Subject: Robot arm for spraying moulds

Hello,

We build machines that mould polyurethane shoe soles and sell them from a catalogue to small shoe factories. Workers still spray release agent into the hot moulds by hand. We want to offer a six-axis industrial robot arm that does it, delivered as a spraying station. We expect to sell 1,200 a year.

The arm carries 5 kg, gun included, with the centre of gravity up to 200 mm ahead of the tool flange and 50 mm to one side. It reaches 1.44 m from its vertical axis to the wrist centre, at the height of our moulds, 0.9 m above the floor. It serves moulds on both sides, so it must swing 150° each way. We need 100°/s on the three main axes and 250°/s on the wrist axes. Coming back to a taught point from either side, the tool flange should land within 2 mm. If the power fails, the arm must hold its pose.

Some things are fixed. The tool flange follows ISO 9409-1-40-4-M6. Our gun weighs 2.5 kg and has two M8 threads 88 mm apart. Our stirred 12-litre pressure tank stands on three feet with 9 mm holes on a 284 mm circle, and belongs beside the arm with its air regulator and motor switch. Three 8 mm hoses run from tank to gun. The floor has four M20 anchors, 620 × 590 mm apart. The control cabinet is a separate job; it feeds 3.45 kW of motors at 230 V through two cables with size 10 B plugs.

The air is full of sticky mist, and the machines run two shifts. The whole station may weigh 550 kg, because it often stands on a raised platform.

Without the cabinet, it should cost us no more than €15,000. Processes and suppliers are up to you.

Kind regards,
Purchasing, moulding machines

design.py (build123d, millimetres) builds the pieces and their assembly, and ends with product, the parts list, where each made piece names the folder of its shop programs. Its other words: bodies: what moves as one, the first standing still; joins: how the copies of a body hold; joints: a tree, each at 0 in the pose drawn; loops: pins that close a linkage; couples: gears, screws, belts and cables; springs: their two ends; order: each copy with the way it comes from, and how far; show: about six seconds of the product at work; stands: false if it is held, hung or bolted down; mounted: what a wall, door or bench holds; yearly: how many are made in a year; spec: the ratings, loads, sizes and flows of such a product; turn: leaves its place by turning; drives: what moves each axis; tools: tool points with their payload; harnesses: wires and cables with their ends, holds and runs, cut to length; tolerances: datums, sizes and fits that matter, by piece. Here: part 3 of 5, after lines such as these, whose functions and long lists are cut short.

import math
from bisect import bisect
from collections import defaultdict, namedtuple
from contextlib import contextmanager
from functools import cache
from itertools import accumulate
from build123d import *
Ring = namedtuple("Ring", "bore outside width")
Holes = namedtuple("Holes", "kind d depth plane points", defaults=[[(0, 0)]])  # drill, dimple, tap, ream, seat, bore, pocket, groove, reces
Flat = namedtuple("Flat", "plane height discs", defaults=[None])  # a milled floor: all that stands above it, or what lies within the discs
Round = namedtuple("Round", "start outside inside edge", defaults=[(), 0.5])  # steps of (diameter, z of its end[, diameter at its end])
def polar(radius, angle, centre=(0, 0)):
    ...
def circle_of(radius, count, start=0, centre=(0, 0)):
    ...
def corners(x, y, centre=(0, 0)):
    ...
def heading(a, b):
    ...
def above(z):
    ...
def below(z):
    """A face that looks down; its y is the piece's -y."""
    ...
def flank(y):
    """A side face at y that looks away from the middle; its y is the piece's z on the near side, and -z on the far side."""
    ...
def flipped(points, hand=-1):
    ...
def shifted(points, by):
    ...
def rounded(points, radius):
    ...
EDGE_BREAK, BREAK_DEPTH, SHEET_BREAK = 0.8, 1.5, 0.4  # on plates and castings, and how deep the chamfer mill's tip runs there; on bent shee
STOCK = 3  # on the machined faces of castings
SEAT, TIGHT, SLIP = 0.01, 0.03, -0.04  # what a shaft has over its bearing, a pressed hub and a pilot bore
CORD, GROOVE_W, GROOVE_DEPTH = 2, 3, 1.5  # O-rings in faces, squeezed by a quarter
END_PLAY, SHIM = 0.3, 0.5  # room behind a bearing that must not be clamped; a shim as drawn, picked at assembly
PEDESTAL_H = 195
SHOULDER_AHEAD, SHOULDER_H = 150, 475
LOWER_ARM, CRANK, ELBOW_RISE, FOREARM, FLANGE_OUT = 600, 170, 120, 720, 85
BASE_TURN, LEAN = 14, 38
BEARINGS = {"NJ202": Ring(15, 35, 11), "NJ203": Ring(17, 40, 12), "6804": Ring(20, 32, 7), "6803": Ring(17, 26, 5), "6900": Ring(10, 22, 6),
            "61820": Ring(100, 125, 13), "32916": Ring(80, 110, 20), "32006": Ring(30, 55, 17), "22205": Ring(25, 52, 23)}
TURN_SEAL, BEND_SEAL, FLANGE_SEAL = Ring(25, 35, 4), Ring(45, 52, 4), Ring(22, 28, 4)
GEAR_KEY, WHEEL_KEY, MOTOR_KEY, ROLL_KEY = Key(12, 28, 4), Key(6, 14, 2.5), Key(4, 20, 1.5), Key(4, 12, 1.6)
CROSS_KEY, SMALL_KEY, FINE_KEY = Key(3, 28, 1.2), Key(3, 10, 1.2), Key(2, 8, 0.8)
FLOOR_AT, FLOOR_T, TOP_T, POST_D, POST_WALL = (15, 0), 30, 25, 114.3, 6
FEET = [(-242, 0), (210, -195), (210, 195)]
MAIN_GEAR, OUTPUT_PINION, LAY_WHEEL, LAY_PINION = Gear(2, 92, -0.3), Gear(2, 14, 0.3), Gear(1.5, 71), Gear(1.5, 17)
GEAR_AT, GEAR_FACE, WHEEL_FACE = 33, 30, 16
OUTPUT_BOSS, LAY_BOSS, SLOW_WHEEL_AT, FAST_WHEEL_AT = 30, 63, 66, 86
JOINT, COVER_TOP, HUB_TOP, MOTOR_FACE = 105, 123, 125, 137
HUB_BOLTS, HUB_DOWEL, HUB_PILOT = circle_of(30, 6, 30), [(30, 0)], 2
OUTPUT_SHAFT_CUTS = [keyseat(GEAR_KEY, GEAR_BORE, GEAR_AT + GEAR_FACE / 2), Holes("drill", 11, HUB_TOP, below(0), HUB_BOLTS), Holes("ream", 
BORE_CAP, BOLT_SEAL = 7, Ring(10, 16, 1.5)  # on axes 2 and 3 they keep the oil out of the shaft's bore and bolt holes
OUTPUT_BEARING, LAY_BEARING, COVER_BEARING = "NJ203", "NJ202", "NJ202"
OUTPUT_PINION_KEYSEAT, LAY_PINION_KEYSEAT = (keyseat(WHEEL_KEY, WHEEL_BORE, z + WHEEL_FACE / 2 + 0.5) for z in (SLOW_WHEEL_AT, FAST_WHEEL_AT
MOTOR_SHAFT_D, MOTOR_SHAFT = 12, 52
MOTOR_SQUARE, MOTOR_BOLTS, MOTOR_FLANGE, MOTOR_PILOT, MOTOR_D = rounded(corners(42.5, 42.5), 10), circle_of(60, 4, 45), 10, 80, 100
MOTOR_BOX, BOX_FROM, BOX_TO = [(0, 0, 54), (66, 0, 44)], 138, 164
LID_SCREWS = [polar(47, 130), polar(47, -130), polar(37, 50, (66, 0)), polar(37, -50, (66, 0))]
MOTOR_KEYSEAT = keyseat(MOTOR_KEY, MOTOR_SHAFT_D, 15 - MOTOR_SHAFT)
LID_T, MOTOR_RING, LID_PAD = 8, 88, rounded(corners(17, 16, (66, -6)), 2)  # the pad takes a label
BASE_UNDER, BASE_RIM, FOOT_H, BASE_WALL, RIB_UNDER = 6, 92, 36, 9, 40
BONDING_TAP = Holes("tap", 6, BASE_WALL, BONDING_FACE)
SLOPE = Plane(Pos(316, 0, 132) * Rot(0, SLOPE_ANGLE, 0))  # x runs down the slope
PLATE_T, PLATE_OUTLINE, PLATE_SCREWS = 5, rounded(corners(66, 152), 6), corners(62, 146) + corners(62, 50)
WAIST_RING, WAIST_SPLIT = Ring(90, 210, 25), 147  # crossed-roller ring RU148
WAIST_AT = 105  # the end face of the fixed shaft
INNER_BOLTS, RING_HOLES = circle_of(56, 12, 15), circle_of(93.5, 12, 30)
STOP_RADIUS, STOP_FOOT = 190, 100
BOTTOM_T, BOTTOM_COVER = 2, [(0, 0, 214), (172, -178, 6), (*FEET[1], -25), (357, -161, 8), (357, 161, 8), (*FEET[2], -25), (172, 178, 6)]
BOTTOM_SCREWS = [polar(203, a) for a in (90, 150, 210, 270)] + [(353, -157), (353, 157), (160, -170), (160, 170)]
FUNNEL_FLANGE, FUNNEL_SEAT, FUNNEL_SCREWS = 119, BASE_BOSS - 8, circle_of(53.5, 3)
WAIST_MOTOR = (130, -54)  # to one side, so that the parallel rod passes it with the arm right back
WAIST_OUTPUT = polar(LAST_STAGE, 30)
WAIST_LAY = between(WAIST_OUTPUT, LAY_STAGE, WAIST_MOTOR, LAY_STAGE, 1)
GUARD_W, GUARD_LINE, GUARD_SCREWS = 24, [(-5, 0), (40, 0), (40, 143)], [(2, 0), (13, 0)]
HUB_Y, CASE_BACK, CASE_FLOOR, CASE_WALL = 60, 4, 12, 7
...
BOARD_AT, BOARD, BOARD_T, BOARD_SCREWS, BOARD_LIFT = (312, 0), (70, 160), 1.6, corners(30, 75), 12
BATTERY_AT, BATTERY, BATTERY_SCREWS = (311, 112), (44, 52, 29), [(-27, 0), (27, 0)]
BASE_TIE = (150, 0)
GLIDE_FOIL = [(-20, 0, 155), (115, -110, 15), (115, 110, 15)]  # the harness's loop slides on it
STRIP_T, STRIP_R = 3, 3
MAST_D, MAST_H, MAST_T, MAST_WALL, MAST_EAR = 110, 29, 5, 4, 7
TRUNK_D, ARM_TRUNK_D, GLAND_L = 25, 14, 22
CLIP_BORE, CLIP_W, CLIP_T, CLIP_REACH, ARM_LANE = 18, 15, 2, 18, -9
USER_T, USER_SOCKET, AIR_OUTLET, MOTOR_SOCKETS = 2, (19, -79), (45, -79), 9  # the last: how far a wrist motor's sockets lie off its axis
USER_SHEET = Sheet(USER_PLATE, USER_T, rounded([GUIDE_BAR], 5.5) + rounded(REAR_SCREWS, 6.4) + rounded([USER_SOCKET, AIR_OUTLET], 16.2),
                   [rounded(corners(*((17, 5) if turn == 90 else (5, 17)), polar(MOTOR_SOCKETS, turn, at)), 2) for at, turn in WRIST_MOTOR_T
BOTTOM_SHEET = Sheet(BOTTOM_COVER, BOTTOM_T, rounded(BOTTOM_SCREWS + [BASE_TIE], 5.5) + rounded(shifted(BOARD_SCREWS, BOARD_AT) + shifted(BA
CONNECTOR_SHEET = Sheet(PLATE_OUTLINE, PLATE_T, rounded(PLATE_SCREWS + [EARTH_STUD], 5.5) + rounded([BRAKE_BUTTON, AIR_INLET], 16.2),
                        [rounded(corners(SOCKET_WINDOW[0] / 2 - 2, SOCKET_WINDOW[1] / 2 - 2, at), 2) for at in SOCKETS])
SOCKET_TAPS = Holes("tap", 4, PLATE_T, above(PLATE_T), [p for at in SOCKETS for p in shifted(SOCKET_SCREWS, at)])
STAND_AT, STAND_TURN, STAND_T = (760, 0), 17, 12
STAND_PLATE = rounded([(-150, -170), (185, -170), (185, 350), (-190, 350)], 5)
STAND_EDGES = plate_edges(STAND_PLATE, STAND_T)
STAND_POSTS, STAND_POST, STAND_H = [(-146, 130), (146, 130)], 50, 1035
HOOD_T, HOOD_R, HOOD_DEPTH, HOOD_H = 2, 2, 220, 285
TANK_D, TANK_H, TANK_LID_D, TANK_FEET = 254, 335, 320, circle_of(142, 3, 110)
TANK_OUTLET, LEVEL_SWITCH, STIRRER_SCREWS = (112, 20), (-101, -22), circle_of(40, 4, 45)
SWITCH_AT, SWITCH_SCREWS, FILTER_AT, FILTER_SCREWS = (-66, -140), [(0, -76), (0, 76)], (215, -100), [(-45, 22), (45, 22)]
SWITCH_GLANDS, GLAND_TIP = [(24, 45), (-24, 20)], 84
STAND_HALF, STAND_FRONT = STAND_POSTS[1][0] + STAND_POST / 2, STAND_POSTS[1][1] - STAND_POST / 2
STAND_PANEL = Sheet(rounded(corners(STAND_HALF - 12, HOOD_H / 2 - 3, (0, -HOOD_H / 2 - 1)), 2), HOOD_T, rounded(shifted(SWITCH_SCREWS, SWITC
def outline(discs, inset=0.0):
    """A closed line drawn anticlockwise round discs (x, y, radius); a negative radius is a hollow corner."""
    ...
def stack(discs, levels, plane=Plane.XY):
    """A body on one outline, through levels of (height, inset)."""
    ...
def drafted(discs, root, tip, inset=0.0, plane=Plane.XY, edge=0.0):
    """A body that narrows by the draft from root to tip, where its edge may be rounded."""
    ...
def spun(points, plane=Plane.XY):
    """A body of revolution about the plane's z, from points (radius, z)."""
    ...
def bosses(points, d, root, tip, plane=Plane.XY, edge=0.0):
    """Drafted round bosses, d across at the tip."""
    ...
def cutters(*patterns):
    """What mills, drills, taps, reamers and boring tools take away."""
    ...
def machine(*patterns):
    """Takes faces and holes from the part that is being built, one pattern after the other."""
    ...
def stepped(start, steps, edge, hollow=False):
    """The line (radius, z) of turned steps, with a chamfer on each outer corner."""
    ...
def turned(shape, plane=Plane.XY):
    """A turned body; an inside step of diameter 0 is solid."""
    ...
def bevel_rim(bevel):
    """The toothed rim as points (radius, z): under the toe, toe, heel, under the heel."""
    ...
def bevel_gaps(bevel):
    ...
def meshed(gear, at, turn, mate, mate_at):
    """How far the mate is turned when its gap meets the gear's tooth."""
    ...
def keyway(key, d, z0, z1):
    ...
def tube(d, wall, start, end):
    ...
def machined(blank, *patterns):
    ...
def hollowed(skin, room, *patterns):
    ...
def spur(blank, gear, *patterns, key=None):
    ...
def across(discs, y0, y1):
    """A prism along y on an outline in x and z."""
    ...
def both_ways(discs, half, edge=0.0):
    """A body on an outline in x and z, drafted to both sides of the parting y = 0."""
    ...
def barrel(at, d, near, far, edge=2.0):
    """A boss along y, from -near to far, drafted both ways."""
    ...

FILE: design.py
# ---------------------------------------------------------------- elbow and wrist drive

@cache
def housing_skin():
    length = BARREL_FROM - BARREL_TO
    with BuildPart() as flange:
        add(stack(DRIVE_OUTLINE, [(-30, 0), (10, 0)], DRIVE))
        add(Part() + both_ways(rounded(corners(8, 110, (BARREL_TO - 9, ELBOW_RISE)), 6), 120), mode=Mode.INTERSECT)
    with BuildPart() as housing:
        add(spun([(0, length - 5), (BARREL_D / 2 - 3, length - 2), (BARREL_D / 2, length + 3), (BARREL_D / 2, -10), (0, -10)], DRIVE))
        add(flange.part)
        add(DRIVE * (Pos(*IDLER) * spun([(0, -31), (13, -30), (17, -25), (17, -10), (0, -10)])))
        add(both_ways(CHEEK_OUTLINE, CHEEK, 5))
        add([barrel((0, 0), ELBOW_BOSS_D, ELBOW_BOSS + STOCK, ELBOW_BOSS + STOCK), barrel((CRANK, 0), 50, FORK_GAP - 5, SHAFT_PAD + STOCK)])
        add([barrel(at, BOOM_PAD_D, BOOM_PAD + STOCK, BOOM_PAD + STOCK) for at in BOOM_BOLTS])
        add([drafted(CHEEK_DISH, side * CHEEK, side * (CHEEK - 9), plane=Plane.XZ, edge=5) for side in (-1, 1)], mode=Mode.SUBTRACT)
    return housing.part


@cache
def housing_rooms():
    """The bore for the forearm tube, and the gap of the fork."""
    length, r = BARREL_FROM - BARREL_TO, BARREL_BORE / 2
    bore = spun([(0, length - 40), (r, length - 38), (r, 38), (0, 40)], DRIVE)
    roof = spun([(0, length), (BARREL_D / 2 + 2, length), (BARREL_D / 2 + 2, 0), (0, 0)], DRIVE)
    return bore, across(FORK_ROOM, -FORK_GAP, FORK_GAP).cut(roof, *bosses([(CRANK, 0)], 28, FORK_GAP + 1, SLEEVE_LAND - 2, Plane.XZ))


def make_elbow_housing():
    with BuildPart() as housing:
        add(housing_skin())
        for room in housing_rooms():
            add(room, mode=Mode.SUBTRACT)
        machine(*HOUSING_CUTS, *HOUSING_MARKS, HOUSING_TOOLING, *TOOLING_SINKS)
    return housing.part


def make_elbow_spindle():
    return machined(turned(SPINDLE), SPINDLE_HOLE, *SPINDLE_FLATS)


def make_seal_ring():
    return machined(turned(SEAL_RING))


def gear_cover_casting():
    with BuildPart() as cover:
        add(drafted(DRIVE_OUTLINE, COVER_PLATE + 2, -2))
        add(drafted(GEAR_ROOM, COVER_PLATE + 2, GEAR_FLOOR, edge=1.5), mode=Mode.SUBTRACT)
    return cover.part


def make_roll_gear_cover():
    return machined(gear_cover_casting(), *GEAR_COVER_CUTS, GEAR_PLUG)


def belt_housing_casting():
    with BuildPart() as housing:
        add([drafted(DRIVE_OUTLINE, COVER_PLATE - 2, COVER_BAND, edge=2), drafted(DRIVE_OUTLINE, COVER_BAND, COVER_H + 2, BAND_STEP)])
        add(bosses(DRIVE_BOLTS, 11, COVER_BAND - 3, COVER_H + 2))
        add([drafted(BELT_WAY, COVER_H + 2, COVER_BAND, edge=1.5), drafted(IDLER_WELL, COVER_H + 2, COVER_BAND, edge=1.5)], mode=Mode.SUBTRACT)
    return housing.part


def make_belt_housing():
    return machined(belt_housing_casting(), *BELT_HOUSING_CUTS, *WINDOW_TAPS)


def make_belt_cover():
    return flat_sheet(*WINDOW_SHEET)


def motor_plate_casting():
    with BuildPart() as plate:
        add(drafted(DRIVE_OUTLINE, DRIVE_H + 2, COVER_H - 2))
        add(drafted(BELT_ROOM, COVER_H - 2, PLATE_FLOOR, edge=1.5), mode=Mode.SUBTRACT)
    return plate.part


def make_motor_plate():
    return machined(motor_plate_casting(), *MOTOR_PLATE_CUTS)


def rear_cover_casting():
    with BuildPart() as room:
        add(drafted(REAR_COVER, -2, REAR_COVER_H - REAR_WALL, REAR_WALL, edge=2))
        add(bosses(REAR_SCREWS, 17, REAR_COVER_H, -2), mode=Mode.SUBTRACT)
    with BuildPart() as cover:
        add(drafted(REAR_COVER, -2, REAR_COVER_H, edge=4))
        add(room.part.solids().sort_by(SortBy.VOLUME)[-1], mode=Mode.SUBTRACT)
    return cover.part


def make_rear_cover():
    return machined(rear_cover_casting(), *REAR_COVER_CUTS)


def make_forearm_tube():
    return machined(turned(FOREARM_TUBE), *TUBE_CUTS)


def make_seal_sleeve():
    return machined(turned(SEAL_SLEEVE))


def make_roll_gear():
    return spur(ROLL_GEAR_BLANK, ROLL_GEAR, key=ROLL_KEY)


def make_roll_pinion():
    return spur(ROLL_PINION_BLANK, ROLL_PINION, ROLL_PINION_KEYSEAT)


def make_roll_wheel():
    return spur(ROLL_WHEEL_BLANK, ROLL_WHEEL, key=SMALL_KEY)


def make_small_pinion():
    return spur(SMALL_PINION_BLANK, SMALL_PINION, SMALL_PINION_HOLE)


def make_roll_motor_pinion():
    return spur(ROLL_MOTOR_PINION, SMALL_PINION, MOTOR_PIN_HOLE)


def make_wrist_spur_wheel():
    return spur(WRIST_WHEEL_BLANK, WRIST_WHEEL, key=SMALL_KEY)


def make_outer_drive_shaft():
    return spur(OUTER_SHAFT, SMALL_PINION, OUTER_SHAFT_KEYSEAT)


def make_inner_drive_shaft():
    return machined(turned(INNER_SHAFT), *INNER_SHAFT_CUTS)


# ---------------------------------------------------------------- wrist

@cache
def wrist_skin():
    with BuildPart() as wrist:
        add(spun([(0, 0), (47, 0), (TUBE_D / 2, 34), (TUBE_D / 2, WRIST_L + 9), (0, WRIST_L + 9)], Plane.YZ))
        add(Part() + both_ways(rounded(corners(WRIST_L - 2, 70), 6), 60), mode=Mode.INTERSECT)
        add(barrel((0, 0), WRIST_D, WRIST_SIDE + STOCK, WRIST_SIDE + STOCK))
        for side in (-1, 1):
            add(bosses([(0, 0)], CHAMBER_D - 2 * STOCK, side * 56, side * (CHAMBER_FLOOR + STOCK), Plane.XZ, 3), mode=Mode.SUBTRACT)
    return wrist.part


def wrist_rooms():
    """Round the two pinion shafts, and the gap of the fork."""
    return [stack(rounded(corners(18, 6), 22), [(56, 0), (WRIST_L + 70, 0)], Plane.YZ), across(rounded(corners(50, 74, (-34, 0)), 6), STOCK - SLOT_HALF, SLOT_HALF - STOCK)]


def make_wrist_housing():
    with BuildPart() as wrist:
        add(wrist_skin())
        add(wrist_rooms(), mode=Mode.SUBTRACT)
        machine(*WRIST_SLOT, *WRIST_CUTS, CHAMBER_PLUGS, WRIST_MARK)
    return wrist.part


def make_wrist_side_cover():
    return machined(turned(SIDE_COVER), *SIDE_COVER_HOLES)


def make_wrist_gear_cap():
    return machined(turned(GEAR_CAP), *GEAR_CAP_CUTS)


def body_casting():
    with BuildPart() as body:
        add(barrel((0, 0), NECK_D + 0.4, BODY_HALF + 2, BODY_HALF + 2, 1))
        add(spun([(0, 0), (NECK_D / 2, 0), (NECK_D / 2, NECK_TO + 2), (0, NECK_TO + 3)]))
    return body.part


def make_tilting_body():
    return machined(body_casting(), *BODY_CUTS, BODY_PLUG, BODY_MARK)


def bevel_pinion_blank():
    """Bevel blanks: the outside and the bore as points (radius, z), each from the apex's side to the back."""
    _, toe, heel, root = bevel_rim(BEVEL_PINION)
    shank = stepped(BEVEL_SHANK.start, BEVEL_SHANK.outside, BEVEL_SHANK.edge)[2:]
    return [toe, heel, (shank[0][0], root[1]), *shank], [(0, toe[1]), (0, shank[-1][1])]


def bevel_wheel_blank(hub_d, collar, bore, shim=0):
    under, toe, heel, root = bevel_rim(BEVEL_WHEEL)
    face = BODY_HALF + shim - PINION_Y
    hub = [(hub_d / 2, face), (hub_d / 2, SEAL_TRACK), (hub_d / 2 + 0.6, SEAL_TRACK), (hub_d / 2 + 0.6, BEVEL_WEB)]
    return [*hub, (toe[0], BEVEL_WEB), toe, heel, root, (root[0], BEVEL_BACK), *collar], stepped(face, bore, 0.3, hollow=True)


def bend_wheel_blank():
    return bevel_wheel_blank(BEND_SEAL.bore, [], [(22, PAIR_TO - PINION_Y), (16, BEVEL_BACK)])


def turn_wheel_blank():
    end = SIDE_COVER.start - SHIM - PINION_Y
    return bevel_wheel_blank(TURN_SEAL.bore, [(WHEEL_COLLAR / 2, BEVEL_BACK), (WHEEL_COLLAR / 2, end)], [(10, end)], SHIM)


def mitre_blank():
    _, toe, heel, root = bevel_rim(MITRE)
    return ([toe, heel, root, (root[0], MITRE_BACK), (10 + SEAT / 2, MITRE_BACK), (10 + SEAT / 2, BODY_HALF - 0.3), (9.7, BODY_HALF)],
            stepped(toe[1], [(14, MITRE_FACE), (10, BODY_HALF)], 0.3, hollow=True))


def flange_mitre_blank():
    _, toe, heel, root = bevel_rim(MITRE)
    back = MITRE_BACK - SHIM
    shank = stepped(back, [(20 + SEAT, BODY_HALF), (STUB_D + SEAT, STUB_TO)], 0.3)[2:]
    return [toe, heel, root, (root[0], back), (shank[0][0], back), *shank], stepped(toe[1], [(14, MITRE_FACE), (0, STUB_TO)], 0, hollow=True)


def bevelled(blank, bevel, *patterns, key=None):
    skin, bore = blank
    with BuildPart() as piece:
        add(spun(skin + bore[::-1]))
        add(bevel_gaps(bevel), mode=Mode.SUBTRACT, clean=False)
        if key:
            add(keyway(key, 10, skin[0][1], skin[-1][1]), mode=Mode.SUBTRACT)
        machine(*patterns)
    return piece.part


def make_bevel_pinion():
    return bevelled(bevel_pinion_blank(), BEVEL_PINION, BEVEL_KEYSEAT)


def make_bend_bevel_wheel():
    return bevelled(bend_wheel_blank(), BEVEL_WHEEL, *BEND_WHEEL_HOLES)


def make_turn_bevel_wheel():
    return bevelled(turn_wheel_blank(), BEVEL_WHEEL, key=CROSS_KEY)


def make_mitre_gear():
    return bevelled(mitre_blank(), MITRE, key=SMALL_KEY)


def make_flange_mitre():
    return bevelled(flange_mitre_blank(), MITRE, STUB_KEYSEAT, STUB_TAP)


def make_cross_shaft():
    return machined(turned(CROSS_SHAFT), CROSS_KEYSEAT)


def make_pulley_spacer():
    return machined(turned(PULLEY_SPACER))


def make_cross_spacer():
    return machined(turned(CROSS_SPACER))


def make_neck_spacer():
    return machined(turned(NECK_SPACER))


def make_bearing_retainer():
    return machined(turned(RETAINER), RETAINER_HOLES)


def make_tool_flange():
    return hollowed(turned(TOOL_FLANGE), keyway(MOTOR_KEY, STUB_D, TOOL_FLANGE.start, FLANGE_OUT), *FLANGE_CUTS, FLANGE_MARK)


# ---------------------------------------------------------------- spraying equipment

def adapter_casting():
    return drafted(ADAPTER, -2, ADAPTER_T + 2, edge=2)


def make_gun_adapter():
    return machined(adapter_casting(), *ADAPTER_CUTS)


def cut_edges(channel, along):
    """Both edges of the cut that runs round a channel, which opens downward."""
    ends, lips = channel.faces().sort_by(along), channel.faces().group_by(Axis.Z)[0]
    edges = [edge for face in (ends[0], ends[-1], *lips) for edge in face.edges()]
    return [edge for edge in edges if edges.count(edge) == 1]


def make_hose_boom():
    with BuildPart() as boom:
        with BuildSketch(Plane((BOOM_FROM, 0, BOOM_TOP - BOOM_LIP), x_dir=(0, 1, 0), z_dir=(1, 0, 0))):
            RectangleRounded(2 * BOOM_HALF, 2 * BOOM_LIP, BOOM_R + BOOM_T)
            offset(amount=-BOOM_T, mode=Mode.SUBTRACT)
        extrude(amount=BOOM_TO - BOOM_FROM)
        split(bisect_by=above(BOOM_TOP - BOOM_LIP))
        chamfer(cut_edges(boom.part, Axis.X), SHEET_BREAK)
        machine(*BOOM_HOLES)
    return boom.part


def make_boom_cheek():
    return flat_sheet(*BOOM_CHEEK)



def flat_sheet(discs, thickness, holes, windows=()):
    with BuildPart() as sheet:
        with BuildSketch():
            add(Face(outline(discs)))
            for x, y, d in holes:
                with Locations((x, y)):
                    Circle(d / 2, mode=Mode.SUBTRACT)
            for window in windows:
                add(Face(outline(window)), mode=Mode.SUBTRACT)
        extrude(amount=thickness)
    return sheet.part


def edged_sheet(sheet):
    """Too long for the tumbler, so both edges of its rim are broken."""
    with BuildPart() as piece:
        add(flat_sheet(*sheet))
        chamfer([edge for face in piece.faces().filter_by(Plane.XY) for edge in face.outer_wire().edges()], SHEET_BREAK)
    return piece.part


def make_bottom_cover():
    return flat_sheet(*BOTTOM_SHEET)


def make_connector_plate():
    return machined(edged_sheet(CONNECTOR_SHEET), SOCKET_TAPS)


def make_user_plate():
    return flat_sheet(*USER_SHEET)


def make_measuring_board():
    return machined(Solid.make_box(*BOARD, BOARD_T, Plane((-BOARD[0] / 2, -BOARD[1] / 2, 0))), Holes("pocket", 3.2, BOARD_T, above(BOARD_T), BOARD_SCREWS))


def bent_strip(line, width, *holes):
    with BuildPart() as strip:
        with BuildLine(Plane.XZ) as spine:
            FilletPolyline(*shifted(line, (0, STRIP_T / 2)), radius=STRIP_R + STRIP_T / 2)
        with BuildSketch(Plane.YZ.offset(line[0][0])):
            Rectangle(width, STRIP_T, align=(Align.CENTER, Align.MIN))
        sweep(path=spine.line)
        machine(*holes)
    return strip.part


def make_cable_guard():
    return bent_strip(GUARD_LINE, GUARD_W, Holes("pocket", 5.5, STRIP_T, above(STRIP_T), GUARD_SCREWS))


# ---------------------------------------------------------------- supply stand

def make_stand_plate():
    return machined(flat_sheet(STAND_PLATE, STAND_T, rounded(TANK_FEET, 8)), *STAND_EDGES)


def make_stand_post():
    with BuildPart() as post:
        with BuildSketch():
            RectangleRounded(STAND_POST, STAND_POST, 4)
            RectangleRounded(STAND_POST - 4, STAND_POST - 4, 2, mode=Mode.SUBTRACT)
        extrude(amount=STAND_H - HOOD_R)
    return post.part


def make_stand_hood():
    """Its roof's underside is z = 0."""
    x, z = STAND_HALF + HOOD_T / 2, HOOD_T / 2
    with BuildPart() as hood:
        with BuildLine(Plane.XZ.offset(-STAND_FRONT)) as spine:
            FilletPolyline((-x, -HOOD_H), (-x, z), (x, z), (x, -HOOD_H), radius=HOOD_R + HOOD_T / 2)
        with BuildSketch(Plane((-x, STAND_FRONT, -HOOD_H))):
            Rectangle(HOOD_T, HOOD_DEPTH, align=(Align.CENTER, Align.MIN))
        sweep(path=spine.line)
        chamfer(cut_edges(hood.part, Axis.Y), SHEET_BREAK)
        machine(Holes("pocket", 5.5, HOOD_T, Plane.YZ.offset(-STAND_HALF), shifted(FILTER_SCREWS, FILTER_AT)))
    return hood.part


def make_stand_panel():
    return edged_sheet(STAND_PANEL)


# ---------------------------------------------------------------- standard parts

HEAD_D = {3: 5.5, 4: 7, 5: 8.5, 6: 10, 8: 13, 10: 16, 12: 18}
SOCKET_AF = {3: 2.5, 4: 3, 5: 4, 6: 5, 8: 6, 10: 8, 12: 10}
HEXAGON = {3: (5.5, 2, 2.4), 5: (8, 3.5, 4.7), 6: (10, 4, 5.2), 8: (13, 5.3, 6.8), 12: (18, 7.5, 10.8), 16: (24, 10, 14.8)}  # flats, head, nut
WASHER = {5: Ring(5.3, 10, 1), 6: Ring(6.4, 12, 1.6), 8: Ring(8.4, 16, 1.6), 16: Ring(17, 30, 3)}
SCREW_STANDARD = {"Cap screw": "ISO4762", "Hex bolt": "ISO4017", "Button screw": "ISO7380", "Countersunk screw": "ISO10642", "Set screw": "ISO4026"}


def rod(d, z0, z1, at=(0, 0)):
    return Solid.make_cylinder(d / 2, z1 - z0, Plane((*at, z0)))


def hexagon(flats, z0, z1):
    return Solid.extrude(above(z0) * Face(Wire.make_polygon(circle_of(flats / math.sqrt(3), 6))), (0, 0, z1 - z0))


def block(length, width, z0, z1, at=(0, 0), r=1.0):
    return stack(rounded(corners(length / 2 - r, width / 2 - r, at), r), [(z0, 0), (z1, 0)])


def composed(bodies, hollows=()):
    with BuildPart() as piece:
        for body in bodies:
            add(body)
        for hollow in hollows:
            add(hollow, mode=Mode.SUBTRACT)
    return piece.part


def make_cap_screw(d, length):
    return composed([turned(Round(-length, [(d, 0), (HEAD_D[d], d)], edge=0.06 * d))], [hexagon(SOCKET_AF[d], 0.45 * d, d)])


def make_hex_bolt(d, length):
    return composed([rod(d, -length, 0), hexagon(HEXAGON[d][0], 0, HEXAGON[d][1])])


def make_button_screw(d, length):
    head = (1.9 if d < 6 else 1.75) * d
    return composed([turned(Round(-length, [(d, 0), (head, 0.08 * d), (head, 0.35 * d, 1.45 * d), (1.45 * d, 0.55 * d, 0.8 * d)], edge=0))], [hexagon(0.6 * d, 0.2 * d, d)])


def make_countersunk_screw(d, length):
    return composed([turned(Round(-length, [(d, -0.62 * d), (d, 0, 2.24 * d)], edge=0))], [hexagon(0.64 * d, -0.44 * d, 0)])


def make_set_screw(d, length):
    return composed([rod(d, -length, 0)], [hexagon(d / 2, -0.4 * length, 0)])


def make_nut(d):
    return composed([hexagon(HEXAGON[d][0], 0, HEXAGON[d][2])], [rod(d, 0, HEXAGON[d][2])])


def make_jam_nut():
    return composed([hexagon(18, 0, 6)], [rod(12, 0, 6)])


def make_ring(ring):
    return tube(ring.outside, (ring.outside - ring.bore) / 2, 0, ring.width)


def make_dowel(d, length):
    return composed([turned(Round(0, [(d, length)], edge=0.1 * d))])


def make_diamond_pin(d, length):
    """Its shank is m6; its end is f7, on two lands an eighth of its diameter wide."""
    rhombus = Wire.make_polygon([(0.35 * d, 0), (0, 0.6 * d), (-0.35 * d, 0), (0, -0.6 * d)])
    relief = Solid.extrude(above(length / 2) * Face(Wire.make_circle(d), [rhombus]), (0, 0, length / 2))
    return composed([turned(Round(0, [(d + SEAT, length / 2), (d - 2 * SEAT, length)], edge=0.1 * d))], [relief])


def make_key(key):
    half = (key.length - key.width) / 2
    return composed([stack(rounded([(-half, 0), (half, 0)], key.width / 2), [(0, 0), (key.width, 0)])])


def race(ring):
    """Where the inner ring ends, as drawn."""
    return 0.68 * ring.bore + 0.32 * ring.outside


def make_inner_ring(name):
    ring = BEARINGS[name]
    return make_ring(ring._replace(outside=race(ring)))


def spherical_ring(play, mode):
    with BuildPart() as ring:
        add(make_ring(ROD_BEARING))
        with Locations((0, 0, ROD_HALF)):
            Sphere(ROD_RACE / 2 + play, mode=mode)
    return ring.part


def make_spherical_inner_ring():
    """With its two rows of rollers."""
    return spherical_ring(0, Mode.INTERSECT)


def make_spherical_outer_ring():
    return spherical_ring(0.04, Mode.SUBTRACT)


def make_outer_ring(name):
    """With its balls or rollers and its shields; a taper roller bearing's cup has its back at z = 0."""
    ring = BEARINGS[name]
    inside, land, width = race(ring) / 2 + 0.03, 0.1 * ring.bore + 0.4 * ring.outside, ring.width * (0.8 if name[0] == "3" else 1)
    return composed([spun([(inside, 0.3), (land, 0.3), (land, 0), (ring.outside / 2, 0), (ring.outside / 2, width), (land, width), (land, width - 0.3), (inside, width - 0.3)])])


def raceway(play):
    r, middle = WAIST_SPLIT / 2 + play, WAIST_RING.width / 2
    return [(r, 0), (r, middle - 6), (r + 6, middle), (r, middle + 6), (r, WAIST_RING.width)]

def make_waist_bearing_inner_ring():
    top = above(WAIST_RING.width)
    return machined(spun([(WAIST_RING.bore / 2, 0), *raceway(0), (WAIST_RING.bore / 2, WAIST_RING.width)]), Holes("drill", 9, WAIST_RING.width, top, INNER_BOLTS), Holes("pocket", 14, 8.6, top, INNER_BOLTS))


def make_waist_bearing_outer_ring():
    return machined(spun([(WAIST_RING.outside / 2, 0), *raceway(0.04), (WAIST_RING.outside / 2, WAIST_RING.width)]), Holes("drill", 8, WAIST_RING.width, above(WAIST_RING.width), RING_HOLES))


def make_lip_seal(ring):
    lip, rim, end = ring.bore / 2, ring.outside / 2, ring.width
    wall = min(2, (rim - lip) / 4)
    return composed([spun([(lip + wall / 2, 0), (rim, 0), (rim, end), (rim - wall, end), (rim - wall, wall), (lip + 1.5 * wall, wall), (lip + 1.5 * wall, end - 1), (lip + wall / 2, end - 1), (lip, end - 2)])])


def make_shaft_bush():
    return make_ring(Ring(8.05, 10.02, 8))


def make_spacer_ring():
    return make_ring(Ring(12.2, 17, HUB_Y + LUG_INSIDE - SPRING_Y - BALL_W / 2))


def make_sealing_cap(d, width):
    return composed([turned(Round(0, [(d, width)]))])


def make_eye_cap():
    return composed([turned(Round(0, [(ROD_BEARING.outside + TIGHT, 3.5)], [(0, 1), (50, 3.5)], 0.3))])


def make_breather():
    return composed([rod(6, -6, 0), hexagon(11, 0, 4), turned(Round(4, [(9, 8, 7)], edge=0))], [rod(3, -6, 4)])


def make_cross_pin():
    return make_ring(Ring(1.8, 3.03, 12))


def make_o_ring(bore):
    return composed([Solid.make_torus((bore + CORD) / 2, CORD / 2)])


def make_motor_ring():
    return make_o_ring(MOTOR_RING)


def make_cap_ring():
    return make_o_ring(CAP_RING)


def make_cap_shim():
    return make_ring(Ring(102, 109.8, SHIM))


def make_pinion_shim():
    return make_ring(Ring(8.05, 14, SHIM))


def make_cross_shim():
    return make_ring(Ring(10.05, 16, SHIM))


def make_hub_shim():
    return make_ring(Ring(13, 19, SHIM))


def make_roll_shim():
    return make_ring(Ring(120, 124.8, SHIM))


def make_mitre_shim():
    return make_ring(Ring(20.05, 28, SHIM))


def make_flange_shim():
    return make_ring(Ring(12.05, 18, SHIM))


def make_circlip(ring):
    return composed([make_ring(ring)], [block(6, ring.outside / 2, 0, ring.width, (0, ring.outside / 2))])


def make_lock_nut():
    body = turned(Round(0, [(LOCK_NUT.outside, LOCK_NUT.width)], [(LOCK_NUT.bore, LOCK_NUT.width)]))
    return composed([body], [[Rot(0, 0, a) * block(4, 5, 0, LOCK_NUT.width, (LOCK_NUT.outside / 2, 0), 0.3) for a in range(0, 360, 90)]])


def make_earth_stud():
    return make_hex_bolt(5, 16)


def make_oil_plug():
    return composed([rod(12, -7, 0), rod(17, 0, 4)], [hexagon(6, -1, 4)])


def make_drain_cock():
    return composed([rod(12, -7, 0), hexagon(19, 0, 8), rod(16, 8, 34), Pos(0, 0, 32) * Solid.make_sphere(9.5), Pos(0, 0, 32) * (Rot(0, 72, 0) * turned(Round(0, [(14, 26), (17, 36)])))])


def make_rubber_buffer(height):
    return composed([turned(Round(-BUFFER_STUD, [(8, 0), (BUFFER_D, 4), (BUFFER_D, height, 18)], edge=0))])


def make_rod_end():
    """DIN ISO 12240-4 K, M12; the ball's axis is y, the shank points along z."""
    return composed([rod(12, 10, 54), Plane.XZ * rod(32, -6, 6)], [Plane.XZ * Solid.make_sphere(11.15)])


def make_rod_end_ball():
    return composed([Solid.make_sphere(11.1) & rod(24, -BALL_W / 2, BALL_W / 2)], [rod(12, -BALL_W, BALL_W)])


# ---------------------------------------------------------------- motors, belts and pulleys

def make_main_motor_stator():
    body = Round(-3, [(MOTOR_PILOT + SLIP, MOTOR_FLANGE), (MOTOR_D + 2, 34), (MOTOR_D, 104), (MOTOR_D + 2, BOX_FROM + 1)])
    room = Round(-3, [(15.1, 20), (53, 92), (15.1, 100), (76, 124), (52, 146)], edge=0)
    plates = [Rot(0, 0, a) * Solid.make_cylinder(MOTOR_D / 2 + 0.6, 26, above(68), 46) for a in (112, 242)]  # rating plates
    return composed([stack(MOTOR_SQUARE, [(0, 0), (MOTOR_FLANGE, 0)]), turned(body), plates, stack(MOTOR_BOX, [(BOX_FROM, 0), (BOX_TO, 0)])],
                    [turned(room), stack(MOTOR_BOX, [(146, 12), (BOX_TO, 12)]), cutters(Holes("pocket", 9, MOTOR_FLANGE, above(MOTOR_FLANGE), MOTOR_BOLTS)),
                     cutters(Holes("tap", 4, 10, above(BOX_TO), LID_SCREWS))])


def make_main_motor_rotor():
    return machined(turned(Round(-MOTOR_SHAFT, [(MOTOR_SHAFT_D + 0.02, 30 - MOTOR_SHAFT), (15, 20.1), (52, 91.9), (15, 104), (30, 120), (12, 126), (28, 142)])), MOTOR_KEYSEAT)


def make_main_motor_brake():
    return tube(76, 22.5, 100, 124)


def make_main_motor_resolver():
    return tube(52, 11.6, 126, 142)


def make_wrist_motor_stator():
    square, waisted = rounded(corners(WRIST_MOTOR / 2 - 6, WRIST_MOTOR / 2 - 6), 6), [rod(21, 8, WRIST_MOTOR_L, p) for p in corners(WRIST_BOLT + 3, WRIST_BOLT + 3)]
    room = Round(-2.5, [(10.1, 14), (37, 86), (10.1, 94), (52, 118), (37, 142)], edge=0)
    slots = [stack(rounded([(x - BELT_SLIDE, y), (x + BELT_SLIDE, y)], 2.75), [(0, 0), (8, 0)]) for x, y in corners(WRIST_BOLT, WRIST_BOLT)]
    plate = block(2, 22, 56, 108, (WRIST_MOTOR / 2 - 0.5, 0), 0.3)  # rating plate
    return composed([stack(square, [(0, 0), (WRIST_MOTOR_L, 0)]), plate, rod(WRIST_PILOT + SLIP, -2.5, 0), block(12, 36, WRIST_MOTOR_L, WRIST_MOTOR_L + 12, (MOTOR_SOCKETS, 0))],
                    [waisted, seam(square, 118), slots, turned(room), cutters(Holes("tap", 5, 10, above(WRIST_MOTOR_L), REAR_TAPS))])


def make_wrist_motor_rotor():
    """Its shaft has a flat for a pulley and a cross hole for a pinion."""
    return machined(turned(Round(-WRIST_SHAFT, [(8.02, -3), (10, 14.1), (36, 85.9), (10, 98), (20, 114), (8, 122), (20, 138)], edge=0.3)),
                    Flat(Plane((0, 3.4, -26), x_dir=(0, 0, 1), z_dir=(0, 1, 0)), 1, rounded(corners(15, 4), 1)),
                    Holes("drill", 3, 10, Plane.YZ.offset(5), [(0, MOTOR_PIN_AT - DRIVE_H)]))


def make_wrist_motor_brake():
    return tube(52, 15.5, 94, 118)


def make_wrist_motor_resolver():
    return tube(37, 8.2, 122, 138)


def pulley_d(teeth):
    return teeth * BELT_PITCH / math.pi - 0.76


def pulley_rim(teeth, z0, z1):
    r, edges = pulley_d(teeth) / 2, []
    for k in range(teeth):
        at = lambda share, radius=r: polar(radius, 360 * (k + share) / teeth)
        edges += [Edge.make_three_point_arc(at(0), at(0.35, r - 1), at(0.7)), Edge.make_line(at(0.7), at(1))]
    return Solid.extrude(above(z0) * Face(Wire(edges)), (0, 0, z1 - z0))


def make_motor_pulley():
    return composed([pulley_rim(SMALL_TEETH, -0.5, BELT_W + 1), rod(21, BELT_W + 1, BELT_W + 8)], [rod(8.04, -1, BELT_W + 8), Plane.YZ * rod(3, 0, 11, (0, BELT_W + 4.5))])


def large_pulley(bore, key):
    """Its one flange guides the belt in front, and the motor pulley's hub behind."""
    return composed([pulley_rim(LARGE_TEETH, -0.3, BELT_W + 1), rod(pulley_d(LARGE_TEETH) + 5, -1, -0.3)], [rod(bore, -1, BELT_W + 1), keyway(key, bore, -1, BELT_W + 1)])


def make_bend_pulley():
    return large_pulley(16, SMALL_KEY)


def make_turn_pulley():
    return large_pulley(8.03, FINE_KEY)


def make_toothed_belt():
    wheels = [(0, 0, pulley_d(LARGE_TEETH) / 2), (math.hypot(*BEND_MOTOR), 0, pulley_d(SMALL_TEETH) / 2)]
    return composed([stack(wheels, [(0, -BELT_T), (BELT_W, -BELT_T)])], [stack(wheels, [(0, 0), (BELT_W, 0)])])


# ---------------------------------------------------------------- electrical and air fittings

def make_socket_housing():
    return composed([block(93, 43, 0, SOCKET_FLANGE, r=4), block(73, 43, SOCKET_FLANGE, SOCKET_H, r=4), [Plane.XZ * rod(7, -27, 27, p) for p in LOCK_PINS[2:]]],
                    [block(*SOCKET_WINDOW, 0, SOCKET_H, r=2), [rod(4.5, 0, SOCKET_FLANGE, p) for p in SOCKET_SCREWS]])


def make_socket_insert():
    return composed([block(*SOCKET_WINDOW, 4, SOCKET_H, r=2)])


def make_plug_hood():
    with BuildPart() as hood:
        add(block(73, 43, SOCKET_H, SOCKET_H + 72, r=5))
        fillet(hood.edges().group_by(Axis.Z)[-1], 4)
        add(Plane.YZ * (Pos(0, SOCKET_H + 50) * turned(Round(30, [(30, 44), (25, 60)], edge=2))))
        add([Plane.XZ * rod(7, -27, 27, p) for p in LOCK_PINS[:2]])
    return hood.part


def make_locking_clip():
    hooks = [across(rounded([(0, z), (x, z)], 3.5), -30, 30) for x, z in LOCK_PINS if x > 0]
    return composed([across(rounded([(19, 13), (28, 13), (39, 32), (39, 43), (19, 43)], 3), -24.5, 24.5)], [block(74, 43.2, 0, 50), hooks])


def panel_fitting(thread, wall, outside, inside, bore=0):
    """A fitting that its nut clamps to a wall, whose outer face is z = 0; outside and inside: (diameter, length)."""
    flats = thread + 4
    return composed([hexagon(flats, 0, 4), rod(thread, -9, 0), turned(Round(3, [outside], edge=1.5)), rod(inside[0], -wall - inside[1], -wall)],
                    [rod(bore, -60, 60)] * bool(bore))


def make_panel_nut(thread):
    return composed([hexagon(thread + 4, 0, 4)], [rod(thread, 0, 4)])


def make_brake_button():
    return panel_fitting(16, PLATE_T, (14, 9), (15, 22))


def make_air_bulkhead():
    return panel_fitting(16, PLATE_T, (15, 14), (14, 16), 6)


def make_user_socket():
    return panel_fitting(16, PLATE_T, (15, 16), (14, 12))


def make_mast_gland():
    return panel_fitting(32, MAST_T, (33, GLAND_L), (32, 6), TRUNK_D)


def make_rear_gland():
    return panel_fitting(25, REAR_WALL, (24, GLAND_L), (24, 5), ARM_TRUNK_D)


def make_balancing_spring():
    rise = SPRING_FITTED - SPRING_WIRE
    path = Edge.make_helix(SPRING_PITCH, rise, (SPRING_D - SPRING_WIRE) / 2, center=(0, 0, SPRING_WIRE / 2))
    turns = Wire([path.trim(k / SPRING_TURNS, min((k + 1) / SPRING_TURNS, 1)) for k in range(math.ceil(SPRING_TURNS))])
    with BuildPart() as spring:
        with BuildSketch(Plane(path @ 0, z_dir=path % 0)):
            Circle(SPRING_WIRE / 2)
        sweep(path=turns, is_frenet=True)
    return spring.part


def make_glide_foil():
    return flat_sheet(GLIDE_FOIL, 0.5, [])


def make_tie_mount():
    return composed([block(14, 24, 0, 7, r=2)], [rod(5, 0, 7)])


def make_harness_clip():
    """A rubber-lined band that is bent open; the screw holds its one lug."""
    r, loop = CLIP_BORE / 2 + CLIP_T, Plane.XZ.location * Pos(-CLIP_REACH, CLIP_BORE / 2 + CLIP_T - 0.2)
    return composed([loop * rod(2 * r, -CLIP_W / 2, CLIP_W / 2), block(CLIP_REACH + 8, CLIP_W, 0, CLIP_T, (4 - CLIP_REACH / 2, 0))],
                    [loop * rod(CLIP_BORE, -CLIP_W, CLIP_W), rod(6.4, 0, CLIP_T), loop * Rot(0, 0, -50) * Solid.make_box(r, 0.2, 2 * CLIP_W, above(-CLIP_W))])


def make_hex_spacer():
    return composed([hexagon(5.5, 0, BOARD_LIFT)], [rod(3, 0, BOARD_LIFT)])


def make_guide_bar():
    return composed([rod(5, -8, 0), hexagon(8, 0, GUIDE_BAR_L)], [rod(5, GUIDE_BAR_L - 10, GUIDE_BAR_L)])


def make_backup_battery():
    return composed([block(*BATTERY[:2], 0, BATTERY[2], r=5), block(BATTERY[0] + 20, 16, 0, 2, r=4)], [[rod(3.4, 0, 2, p) for p in BATTERY_SCREWS]])


def make_hose_clamp():
    return composed([block(*CLAMP[:2], 0, CLAMP[2], r=6)], [Plane.YZ * rod(CLAMP_BORE, -20, 20, (0, CLAMP[2] / 2)), [rod(6.6, 0, CLAMP[2], p) for p in CLAMP_SCREWS], [rod(11, 27, CLAMP[2], p) for p in CLAMP_SCREWS]])


# ---------------------------------------------------------------- spray gun, tank and their fittings

GUN_AXIS = Pos(14, 0, ADAPTER_T + GUN_HEAD) * Rot(0, GUN_SLANT, 0)


def make_spray_gun():
    head = stack(ADAPTER, [(ADAPTER_T, 0), (ADAPTER_T + GUN_HEAD, 0)])
    valve = block(44, 44, ADAPTER_T + GUN_HEAD, 112, (-26, 0), 8)
    return composed([head, GUN_AXIS * turned(Round(-8, [(52, 40), (52, 48, 66), (66, 104), (84, 122)], edge=2)), valve, Plane.YZ * rod(24, GUN_BARB[0], -40, GUN_BARB[1:]), rod(26, 110, 190, (-30, 0))],
                    [cutters(Holes("tap", 8, 12, below(ADAPTER_T), GUN_SCREWS))])


def make_gun_shroud():
    return composed([GUN_AXIS * turned(Round(122, [(80, 165), (80, 205, 62), (62, 238, 36)], edge=0))])


def make_gun_nozzle():
    return composed([GUN_AXIS * turned(Round(238, [(40, 268), (22, 282)], edge=3))])


def make_spray_lance():
    with BuildPart() as lance:
        with BuildLine(Plane.XZ) as spine:
            FilletPolyline((0, 282), (0, 312), (52, 304), (68, 262), radius=20)
        with BuildSketch(above(282)):
            Circle(6)
            Circle(3, mode=Mode.SUBTRACT)
        sweep(path=spine.line)
    return lance.part


def make_pressure_tank():
    shell = Round(0, [(TANK_D, 78), (TANK_D + 8, 90), (TANK_D, TANK_H - 14), (TANK_LID_D, TANK_H - 2), (TANK_D, TANK_H), (TANK_LID_D, TANK_H + 12)], edge=2)
    clamps = [Pos(*p) * turned(Round(TANK_H + 11, [(12, TANK_H + 30), (28, TANK_H + 44)], edge=2)) for p in circle_of(143, 8, 22)]
    return composed([turned(shell), [stack([(x, y, 13), (0.9 * x, 0.9 * y, 18)], [(0, 0), (5, 0)]) for x, y in TANK_FEET], clamps,
                     Pos(*TANK_OUTLET) * turned(Round(TANK_H + 11, [(22, 430), (44, 500), (24, 540)], edge=2))],
                    [rod(TANK_D - 5, 0, 76), rod(TANK_D - 5, 80, TANK_H), rod(20, TANK_H, TANK_H + 12), [rod(9, 0, 5, p) for p in TANK_FEET],
                     rod(20, TANK_H, TANK_H + 12, LEVEL_SWITCH), [rod(6, TANK_H + 1, TANK_H + 12, p) for p in STIRRER_SCREWS]])


def seam(discs, z, plane=Plane.XY):
    """The groove between a box and its lid."""
    return stack(discs, [(z, -1), (z + 1, -1)], plane) - stack(discs, [(z, 1), (z + 1, 1)], plane)


def make_stirrer_motor():
    body = Round(-250, [(18, -210), (12, -12), (20, 0), (96, 7), (60, 105), (112, 185), (96, 205), (100, 330), (114, 372), (114, 385, 92)], edge=2)
    grille = [spun([(r, 381), (r + 5, 381), (r + 5, 385), (r, 385)]) - [Rot(0, 0, a) * block(100, 4, 380, 386) for a in (30, 120)] for r in (13, 22, 31)]
    lid = Plane.YZ.offset(89).location * Pos(-14, 252.5)
    return composed([turned(body), [Rot(0, 0, a) * block(112, 3, 208, 328) for a in range(0, 180, 20)], block(50, 76, 215, 290, (64, -14), 6),
                     lid * block(62, 71, 0, 4, r=5), [lid * rod(7, 4, 6, p) for p in corners(24, 28)], [rod(16, 160, 191, p) for p in circle_of(54, 4, 45)],
                     [Pos(*p) * hexagon(10, 191, 195) for p in circle_of(55, 4, 45)]],
                    [[rod(6.6, 0, 7, p) for p in STIRRER_SCREWS], *grille])


def make_level_switch():
    return composed([turned(Round(-220, [(14, -12), (20, 0), (36, 50), (88, 140), (80, 156)], edge=4)), Rot(0, 0, 200) * (Plane.YZ * (Pos(0, 108) * hexagon(24, 38, 52)))])


def make_motor_switch():
    return composed([block(80, 136, 0, 70, r=8), block(24, 168, 0, 3, r=4), block(54, 54, 70, 76, r=4), rod(36, 76, 84), block(44, 10, 84, 98, r=3),
                     [Plane.XZ * (Pos(*p) * hexagon(18, 66, GLAND_TIP)) for p in SWITCH_GLANDS]],
                    [[rod(5.5, 0, 3, p) for p in SWITCH_SCREWS], seam(rounded(corners(32, 60), 8), 58), [rod(8, 66, 70, p) for p in corners(30, 58)]])


def make_filter_regulator():
    """On a wall at z = 0, with y up."""
    column = Round(-135, [(14, -120), (46, -25), (56, 25), (36, 45), (42, 85)], edge=3)
    return composed([block(110, 30, 0, 3, (0, 20), 4), block(64, 50, 3, 76, r=6), Rot(-90, 0, 0) * (Pos(0, -44) * turned(column)), rod(42, 76, 96),
                     Plane.YZ * rod(22, 30, 112, (0, 44)), Plane.XZ * rod(20, 0, 60, (100, 44))], [[rod(5.5, 0, 3, p) for p in FILTER_SCREWS]])


# ---------------------------------------------------------------- places, joins and the order of assembly

PLACES, BODIES, JOINS, ORDER = defaultdict(list), defaultdict(list, base=[]), [], []
JOINTS, COUPLES, DRIVES, SPRINGS, LOOPS, STANDARD = [], [], [], [], [], {}
FLIP = Rot(180, 0, 0)

FRAME = Pos(0, 0, PEDESTAL_H)
BASE = FRAME * Rot(0, 0, BASE_TURN)
WAIST = FRAME * Pos(0, 0, WAIST_AT)
SHOULDER = FRAME * Pos(-SHOULDER_AHEAD, 0, SHOULDER_H)
CASES = {hand: SHOULDER * flank(-hand * HUB_Y).location for hand in (1, -1)}
ARM = SHOULDER * Rot(0, LEAN, 0)
ELBOW = SHOULDER * Pos(ELBOW_AT[0], 0, ELBOW_AT[1])
REAR = ELBOW * DRIVE.location
USER = REAR * Pos(0, 0, DRIVE_H + WRIST_MOTOR_L)
WRIST = ELBOW * Pos(-FOREARM, 0, ELBOW_RISE)
ALONG = WRIST * Plane.YZ.location
TILT = WRIST * Rot(0, 180, 0)
TOOL = TILT * Pos(0, 0, FLANGE_OUT)
PANEL = BASE * SLOPE.location * Pos(0, 0, PLATE_T)
BOTTOM = BASE * Pos(0, 0, BASE_UNDER)
STAND = Pos(*STAND_AT) * Rot(0, 0, STAND_TURN)
HOOD = STAND * Pos(0, 0, STAND_T + STAND_H)
CLIP_PLACES = [ARM * CLIP_TAPS.plane.location * Pos(*at) * Rot(0, 0, turn) for at, turn in zip(CLIP_TAPS.points, CLIP_TURNS)]
UP, NEAR = Vector(0, 0, 1), Vector(0, -1, 0)


def spot(place, *point):
    return (place * Pos(*point)).position


def way(place, *direction):
    """A direction of that frame, its z if none is given."""
    return spot(place, *(direction or (0, 0, 1))) - place.position


def fit(piece, place, body, *joined, by="press"):
    """Places one copy, joins it to others, and gives its name."""
    PLACES[piece].append(place)
    name = f"{piece}-{len(PLACES[piece])}"
    BODIES[body].append(name)
    join(name, *joined, by=by)
    return name


def join(name, *others, by="press"):
    JOINS.extend([name, other, by] for other in others)


def put(names, *moves, **more):
    """One step of the order; the moves lead from the copies' place outward."""
    step = {"put": names if isinstance(names, list) else [names], **more}
    if len(moves) == 1:
        step.update({"from": moves[0].normalized(), "travel": moves[0].length})
    elif moves:
        step["path"] = list(moves)
    ORDER.append(step)
    return names


def mount(piece, place, body, travel, *joined, by="press"):
    """Places one copy and brings it in along its own z."""
    return put(fit(piece, place, body, *joined, by=by), way(place) * travel)


@contextmanager
def aside(name, *moves, **more):
    """What is put inside this block is built on the bench, and then brought in as one."""
    first = len(ORDER)
    yield
    ORDER[first:] = [{"group": name, "steps": ORDER[first:]}]
    put("@" + name, *moves, **more)


def standard(piece, bought, **more):
    STANDARD[piece] = {"bought": bought, **more}
    return piece


def spread(piece, place, points, body, travel, *joined):
    return put([fit(piece, place * Pos(*p), body, *joined) for p in points], way(place) * travel)


def screw_name(kind, d, length, locked):
    return standard(f"{kind} M{d}x{length}" + ", thread lock" * locked, f"{SCREW_STANDARD[kind]} M{d}x{length}", **({"finish": "blackened steel"} if kind == "Cap screw" else {}))


def screws(kind, d, length, place, points, body, washer=False, sideways=None, locked=False):
    """place: the face under the heads. sideways: gives, for a point, the move by which its screw comes under an overhang."""
    rows = [(standard(f"Washer M{d}", f"ISO7089 M{d}"), 0)] if washer else []
    for piece, lift in rows + [(screw_name(kind, d, length, locked), WASHER[d].width if washer else 0)]:
        if sideways:
            for p in points:
                put(fit(piece, place * Pos(*p, lift), body), way(place) * (length + 1), way(place, *sideways(p), 0))
        else:
            spread(piece, place * Pos(0, 0, lift), points, body, length + 40)


def nuts(d, place, points, body):
    spread(standard(f"Nut M{d}", f"ISO4032 M{d}"), place, points, body, 20)


def dowels(d, length, place, points, body, into):
    """Each stands half its length out of the face. The second of a pair is a diamond pin, which leaves their distance free."""
    for k, at in enumerate(points):
        if k % 2:
            piece = standard(f"Diamond pin {d}x{length}", f"dowel pin with a diamond end, {d} m6 x {length}", material="bearing steel 100Cr6", finish="steel")
        else:
            piece = standard(f"Dowel {d}x{length}", f"ISO2338 {d}x{length}")
        mount(piece, place * Pos(*at, -length / 2) * Rot(0, 0, heading(points[k - 1], at)), body, 30, into)


def key(size, seat, place, body, shaft, *onward):
    piece = standard(f"Key {size.width}x{size.length}", f"square parallel key with round ends, {size.width}x{size.width}x{size.length}", material="steel C45", finish="steel")
    put(fit(piece, place * seat.plane.location, body, shaft), way(place * seat.plane.location) * (6 if onward else 20), *onward)


def bearing_ring(name, side):
    ring = BEARINGS[name]
    kind = {"2": "sealed spherical roller bearing", "3": "taper roller bearing", "N": "cylindrical roller bearing", "6": "thin-section ball bearing"}[name[0]]
    bought, more = (f"BEARING {name}", {}) if len(name) < 5 else (f"{kind} {name}, {ring.bore} x {ring.outside} x {ring.width}", {"material": "bearing steel 100Cr6", "finish": "steel"})
    return standard(f"Bearing {name} {side} ring", bought, **more)


def bearing(name, place, outer_body, inner_body, travel, housing=None, shaft=None):
    """Gives the outer and the inner ring; a negative travel brings it from below."""
    rings = [fit(bearing_ring(name, side), place, body, *[seat] * bool(seat)) for side, body, seat in (("outer", outer_body, housing), ("inner", inner_body, shaft))]
    return put(rings, way(place) * travel)


def grease_plugs(place, holes, body):
    screws("Set screw", 6, 6, place * holes.plane.offset(-0.5).location, holes.points, body, locked=True)


def hinge(name, on, moves, at, axis, **more):
    JOINTS.append({"name": name, "type": "hinge", "on": on, "moves": moves, "at": at, "axis": axis, **more})


def geared(name, on, at, axis, drive, ratio, follower, driver):
    """A shaft that is a body of its own and follows another joint."""
    hinge(name, on, name, at, axis)
    COUPLES.append({"follows": name, "drive": drive, "ratio": ratio, "between": [follower, driver]})


def motor(size, place, turn, body, rotor_body):
    parts = [fit(f"{size} motor {part}", place * Rot(0, 0, turn * (part == "rotor")), rotor_body if part == "rotor" else body) for part in ("stator", "rotor", "brake", "resolver")]
    return put(parts)[:2]


class Train:
    """The three-stage gear train and motor of one main axis. It runs in oil; the halves of its case are joined with flange sealant."""

    SHAFT_BEARINGS = [(name, boss - BEARINGS[name].width) for name, boss in ((OUTPUT_BEARING, OUTPUT_BOSS), (LAY_BEARING, LAY_BOSS))]

    def __init__(self, name, place, output_body, turn, centres, motor_turn):
        self.name, self.place, self.body, self.centres, self.motor_turn = name, place, output_body, [(0, 0), *centres], motor_turn
        self.bodies, self.turns, self.wheels, self.pinions, self.out = [f"{name} pinion", f"{name} layshaft", f"{name} rotor"], [turn], [], [], way(place)
        self.pairs = [(MAIN_GEAR, OUTPUT_PINION), (LAY_WHEEL, LAY_PINION), (LAY_WHEEL, LAY_PINION)]
        for k, (wheel, pinion) in enumerate(self.pairs):
            self.turns.append(meshed(wheel, self.centres[k], self.turns[k], pinion, self.centres[k + 1]))

    def shaft(self, k, z=0):
        return self.place * Pos(*self.centres[k], z) * Rot(0, 0, self.turns[k])

    def fit_output(self):
        in_oil = self.name != "waist"
        with aside(f"{self.name} output", self.out * 200):
            self.output = put(fit("Output shaft", self.shaft(0), self.body))
            key(GEAR_KEY, OUTPUT_SHAFT_CUTS[0], self.shaft(0), self.body, self.output)
            self.wheels.append(mount("Main gear", self.shaft(0, GEAR_AT), self.body, -80, self.output))
            dowels(8, 20, self.shaft(0) * FLIP * Pos(0, 0, -1), HUB_DOWEL, self.body, self.output)
            if in_oil:
                mount("Shaft cap", self.shaft(0, HUB_TOP - 1 - BORE_CAP), self.body, 20, self.output)
                for cone in (self.shaft(0, CASE_FLOOR), self.shaft(0, HUB_TOP) * FLIP):
                    mount(bearing_ring("32916", "inner"), cone, self.body, -60, self.output)
        if in_oil:
            spread("Bolt seal", self.shaft(0, HUB_TOP), HUB_BOLTS, self.body, 20)
        screws("Cap screw", 10, 150 if self.body == "lower arm" else 140, self.shaft(0, HUB_TOP + BOLT_SEAL.width * in_oil), HUB_BOLTS, self.body, locked=True)

    def fit_pinions(self):
        """Wheel and inner rings are pressed onto each shaft at the bench; it then slides into the rollers."""
        self.fit_output()
        for k, (piece, seat, wheel_at) in enumerate((("Output pinion", OUTPUT_PINION_KEYSEAT, SLOW_WHEEL_AT), ("Lay pinion", LAY_PINION_KEYSEAT, FAST_WHEEL_AT))):
            with aside(self.bodies[k], self.out * 150):
                self.pinions.append(put(fit(piece, self.shaft(k + 1), self.bodies[k])))
                key(WHEEL_KEY, seat, self.shaft(k + 1), self.bodies[k], self.pinions[k])
                self.wheels.append(mount("Lay wheel", self.shaft(k + 1, wheel_at), self.bodies[k], 70, self.pinions[k]))
                for name, z, travel in ((*self.SHAFT_BEARINGS[k], -30), (COVER_BEARING, JOINT, 30)):
                    mount(bearing_ring(name, "inner"), self.shaft(k + 1, z), self.bodies[k], travel, self.pinions[k])

    def fit_case_bearings(self, case):
        for k, (name, floor) in enumerate(self.SHAFT_BEARINGS, 1):
            mount(bearing_ring(name, "outer"), self.shaft(k, floor), "frame", 120, case)

    def fit_cover_bearings(self, cover):
        for k in (1, 2):
            mount(bearing_ring(COVER_BEARING, "outer"), self.shaft(k, JOINT), "frame", -30, cover)

    def fit_motor(self, axis, first_sign):
        place = self.place * Pos(*self.centres[3], MOTOR_FACE) * Rot(0, 0, self.motor_turn)
        mount("Motor ring", place * Pos(0, 0, CORD / 2 - GROOVE_DEPTH), "frame", 20)
        with aside(f"{self.name} motor", self.out * 420):
            self.stator, rotor = motor("Main", place, self.turns[3] - self.motor_turn, "frame", self.bodies[2])
            key(MOTOR_KEY, MOTOR_KEYSEAT, self.shaft(3, MOTOR_FACE), self.bodies[2], rotor)
            self.pinions.append(mount("Motor pinion", self.shaft(3, MOTOR_FACE - MOTOR_SHAFT), self.bodies[2], -50, rotor))
            mount("Motor lid", place * Pos(0, 0, BOX_TO), "frame", 30)
            screws("Countersunk screw", 4, 16, place * Pos(0, 0, BOX_TO + LID_T), LID_SCREWS, "frame")
        screws("Hex bolt", 8, 20, place * Pos(0, 0, MOTOR_FLANGE), MOTOR_BOLTS, "frame", sideways=lambda p: (0, 0.8 * p[1]))
        self.motor_place = place
        for k, (wheel, pinion) in enumerate(self.pairs):
            geared(self.bodies[k], "frame", spot(self.shaft(k + 1), 0, 0, JOINT), axis, ([self.name] + self.bodies)[k], (-1 if k else first_sign) * wheel.teeth / pinion.teeth, self.pinions[k], self.wheels[k])
        # 3.8 N m x 114.6 x 0.92. At full reach the springs take some 340 N m of the shoulder's 489
        DRIVES.append({"joint": self.name, "by": [self.stator, rotor], "rated": 400, "peak": 800, "speed": 120, "brake": True})


WAIST_TRAIN = Train("waist", WAIST, "base", BASE_TURN, [WAIST_OUTPUT, WAIST_LAY, WAIST_MOTOR], 0)
CASE_TRAINS = {hand: Train(name, CASES[hand], body, turn, flipped([CASE_OUTPUT, CASE_LAY, CASE_MOTOR], hand), hand * TRAIN_ANGLE)
               for hand, name, body, turn in ((1, "shoulder", "lower arm", -LEAN), (-1, "elbow", "crank", 0))}
CASE_NAMES = {1: "Arm", -1: "Crank"}
Y_AXIS = Vector(0, 1, 0)


def build_pedestal():
    floor = Rot(0, 0, BASE_TURN)
    plate = put(fit("Floor plate", floor, "base"))
    posts = put([fit("Pedestal post", floor * Pos(*p, FLOOR_T), "base", plate, by="weld") for p in FEET], UP * 50)  # MAG fillet welds
    mount("Top plate", BASE * Pos(0, 0, -TOP_T), "base", 50, *posts, by="weld")


def build_base():
    base = put(fit("Base", BASE, "base"))
    spread("Locating sleeve", BASE, FEET, "base", -30, base)
    mount("Stop pin", BASE * Pos(-STOP_RADIUS, 0, STOP_FOOT), "base", 60, base)
    screws("Hex bolt", 6, 10, BASE * BONDING_TAP.plane.location, [(0, 0)], "base", washer=True)
    mount("Cable funnel", BASE, "base", -100)
    screws("Cap screw", 5, 16, BASE * below(FUNNEL_SEAT).location, FUNNEL_SCREWS, "base", locked=True)


def close_base():
    under = BOTTOM * Pos(0, 0, -BOTTOM_T) * FLIP
    with aside("bottom", UP * -80):
        cover = put(fit("Bottom cover", BOTTOM * Pos(0, 0, -BOTTOM_T), "base"))
        mount("Glide foil", BOTTOM, "base", 20, cover, by="glue")
        for piece, at, points, thickness in (("Measuring board", BOARD_AT, BOARD_SCREWS, BOARD_T), ("Backup battery", BATTERY_AT, BATTERY_SCREWS, 2)):
            spread("Hex spacer", BOTTOM * Pos(*at), points, "base", 20)
            screws("Cap screw", 3, 6, under, flipped(shifted(points, at)), "base", locked=True)
            mount(piece, BOTTOM * Pos(*at, BOARD_LIFT), "base", 40)
            screws("Cap screw", 3, 6, BOTTOM * Pos(*at, BOARD_LIFT + thickness), points, "base")
        mount("Tie mount", BOTTOM * Pos(*BASE_TIE), "base", 20)
        screws("Button screw", 5, 8, under, [BASE_TIE], "base")
    screws("Button screw", 5, 10, under, BOTTOM_SCREWS, "base")
